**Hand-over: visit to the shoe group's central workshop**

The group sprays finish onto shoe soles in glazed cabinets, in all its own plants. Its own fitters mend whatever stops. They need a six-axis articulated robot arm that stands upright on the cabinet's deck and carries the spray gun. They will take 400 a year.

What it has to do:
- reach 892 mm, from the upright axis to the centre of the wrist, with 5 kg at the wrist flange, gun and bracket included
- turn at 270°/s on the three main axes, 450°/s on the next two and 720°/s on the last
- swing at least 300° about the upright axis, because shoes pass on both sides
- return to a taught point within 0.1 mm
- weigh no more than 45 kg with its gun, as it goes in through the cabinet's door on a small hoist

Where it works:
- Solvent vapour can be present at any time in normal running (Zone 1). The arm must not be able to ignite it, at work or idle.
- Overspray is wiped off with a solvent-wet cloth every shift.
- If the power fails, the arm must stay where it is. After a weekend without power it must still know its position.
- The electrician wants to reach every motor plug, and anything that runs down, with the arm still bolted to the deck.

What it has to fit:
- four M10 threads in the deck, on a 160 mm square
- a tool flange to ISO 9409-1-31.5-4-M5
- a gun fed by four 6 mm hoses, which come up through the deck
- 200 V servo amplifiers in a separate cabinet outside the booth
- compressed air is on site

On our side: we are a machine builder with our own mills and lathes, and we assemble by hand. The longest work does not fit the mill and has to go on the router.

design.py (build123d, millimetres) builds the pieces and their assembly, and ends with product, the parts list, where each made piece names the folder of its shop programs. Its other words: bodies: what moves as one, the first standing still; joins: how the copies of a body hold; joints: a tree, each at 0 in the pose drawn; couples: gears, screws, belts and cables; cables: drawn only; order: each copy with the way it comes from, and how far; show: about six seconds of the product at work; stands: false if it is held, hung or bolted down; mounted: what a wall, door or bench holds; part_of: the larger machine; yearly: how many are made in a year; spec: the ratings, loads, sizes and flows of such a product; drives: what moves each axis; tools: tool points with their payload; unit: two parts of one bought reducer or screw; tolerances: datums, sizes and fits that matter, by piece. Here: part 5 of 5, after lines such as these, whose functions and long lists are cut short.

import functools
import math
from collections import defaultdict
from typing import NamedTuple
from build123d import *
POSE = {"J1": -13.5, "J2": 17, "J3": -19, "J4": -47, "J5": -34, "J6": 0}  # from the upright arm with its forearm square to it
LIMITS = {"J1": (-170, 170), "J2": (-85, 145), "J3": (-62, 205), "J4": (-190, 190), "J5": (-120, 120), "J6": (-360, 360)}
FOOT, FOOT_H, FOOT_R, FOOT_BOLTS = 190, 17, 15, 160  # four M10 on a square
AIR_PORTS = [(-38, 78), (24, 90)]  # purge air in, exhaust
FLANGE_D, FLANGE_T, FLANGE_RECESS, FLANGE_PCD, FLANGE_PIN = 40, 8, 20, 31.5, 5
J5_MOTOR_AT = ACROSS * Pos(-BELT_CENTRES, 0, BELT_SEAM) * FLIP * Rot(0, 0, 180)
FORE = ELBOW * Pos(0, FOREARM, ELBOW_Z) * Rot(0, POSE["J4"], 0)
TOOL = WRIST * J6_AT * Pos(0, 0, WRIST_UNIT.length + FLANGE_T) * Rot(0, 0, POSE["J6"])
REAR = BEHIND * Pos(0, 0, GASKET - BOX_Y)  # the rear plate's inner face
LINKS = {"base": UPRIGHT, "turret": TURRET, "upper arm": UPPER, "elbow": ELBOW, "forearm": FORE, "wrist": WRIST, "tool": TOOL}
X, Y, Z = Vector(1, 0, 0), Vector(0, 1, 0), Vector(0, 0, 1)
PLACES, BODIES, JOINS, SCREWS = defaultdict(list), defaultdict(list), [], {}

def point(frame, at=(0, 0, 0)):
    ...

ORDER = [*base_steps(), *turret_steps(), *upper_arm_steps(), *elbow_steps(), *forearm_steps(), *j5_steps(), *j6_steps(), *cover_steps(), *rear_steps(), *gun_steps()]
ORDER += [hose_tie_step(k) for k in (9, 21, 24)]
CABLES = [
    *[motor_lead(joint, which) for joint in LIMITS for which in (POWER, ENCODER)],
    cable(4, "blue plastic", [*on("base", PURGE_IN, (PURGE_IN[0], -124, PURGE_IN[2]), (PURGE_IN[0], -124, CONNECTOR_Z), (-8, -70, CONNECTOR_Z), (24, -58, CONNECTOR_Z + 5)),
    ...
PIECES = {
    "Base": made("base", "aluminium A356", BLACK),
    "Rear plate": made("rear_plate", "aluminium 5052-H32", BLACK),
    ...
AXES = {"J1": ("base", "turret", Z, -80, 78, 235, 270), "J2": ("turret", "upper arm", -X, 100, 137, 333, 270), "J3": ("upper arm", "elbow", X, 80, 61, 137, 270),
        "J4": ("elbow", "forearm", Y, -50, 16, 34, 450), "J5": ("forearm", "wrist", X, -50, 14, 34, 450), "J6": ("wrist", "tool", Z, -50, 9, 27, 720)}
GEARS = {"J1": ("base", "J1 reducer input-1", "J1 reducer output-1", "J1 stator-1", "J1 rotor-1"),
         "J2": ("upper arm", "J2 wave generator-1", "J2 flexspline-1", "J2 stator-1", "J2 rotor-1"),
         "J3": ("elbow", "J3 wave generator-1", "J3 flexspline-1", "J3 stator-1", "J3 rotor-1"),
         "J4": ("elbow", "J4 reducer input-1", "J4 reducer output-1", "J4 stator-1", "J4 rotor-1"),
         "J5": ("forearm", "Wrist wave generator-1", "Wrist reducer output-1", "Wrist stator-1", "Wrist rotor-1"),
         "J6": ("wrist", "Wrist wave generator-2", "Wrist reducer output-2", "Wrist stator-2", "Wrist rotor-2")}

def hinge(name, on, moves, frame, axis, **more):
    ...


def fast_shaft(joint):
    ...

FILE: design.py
product = {
    "name": "Six-axis spray robot",
    "yearly": 400,
    "pieces": PIECES,
    "bodies": dict(BODIES),
    "joins": JOINS,
    "joints": [*[hinge(j, on, moves, LINKS[moves], axis, range=[a - POSE[j] for a in LIMITS[j]]) for j, (on, moves, axis, *_) in AXES.items()],
               *[hinge(fast_shaft(j), GEARS[j][0], fast_shaft(j), LINKS[moves], axis) for j, (_, moves, axis, *_) in AXES.items()],
               hinge("J5 rotor", "forearm", "J5 rotor", FORE * J5_MOTOR_AT, -Z)],
    "couples": [*[{"follows": fast_shaft(j), "drive": j, "ratio": AXES[j][3], "between": list(GEARS[j][1:3]), "unit": True} for j in AXES],
                {"follows": "J5 rotor", "drive": "J5 input", "between": ["Motor pulley-1", "Reducer pulley-1"], "belt": "J5 belt-1"}],
    "drives": [{"joint": j, "by": list(GEARS[j][3:]), "rated": rated, "peak": peak, "speed": speed, "brake": True} for j, (*_, rated, peak, speed) in AXES.items()],
    "tools": [{"on": "Tool flange-1", "at": point(TOOL), "payload_kg": 5}],
    # Each torque plate has its dowel holes reamed in one go with those of its hub and its cheek, and stays with them as a marked set.
    "tolerances": {"together": [[f"{joint} torque plate", mate] for joint, cheek_of in (("J2", "Turret"), ("J3", "Upper arm")) for mate in (f"{joint} output hub", cheek_of)]},
    "cables": CABLES,
    "order": ORDER,
    "show": [{"move": {"J1": -25, "J2": 14, "J3": 10, "J4": 47, "J5": -15, "J6": 0}, "seconds": 1.2},
             {"move": {"J1": -8, "J2": 28, "J3": 30, "J4": 20, "J5": -30, "J6": 90}, "seconds": 1.1},
             {"move": {"J1": 22, "J2": 24, "J3": 24, "J4": 70, "J5": -25, "J6": 200}, "seconds": 1.1},
             {"move": {"J1": 30, "J2": 4, "J3": -2, "J4": 60, "J5": -10, "J6": -170}, "seconds": 1.4},
             {"move": {j: 0 for j in AXES}, "seconds": 1.2}],
    "stands": False,
    "mounted": ["Base-1"],
    "part_of": "spray booth",
    "spec": {"grams": 38300, "volts": 200, "mates": [["Tool flange-1", f"PCD {FLANGE_PCD}"], ["Base-1", f"holes {FOOT_BOLTS}"]],
             "flows": [{"of": "air", "bar": 0.085, "in": point(REAR, (*AIR_PORTS[0], 28)), "out": point(REAR, (*AIR_PORTS[1], 28)), "bore": 2.5}]},
}
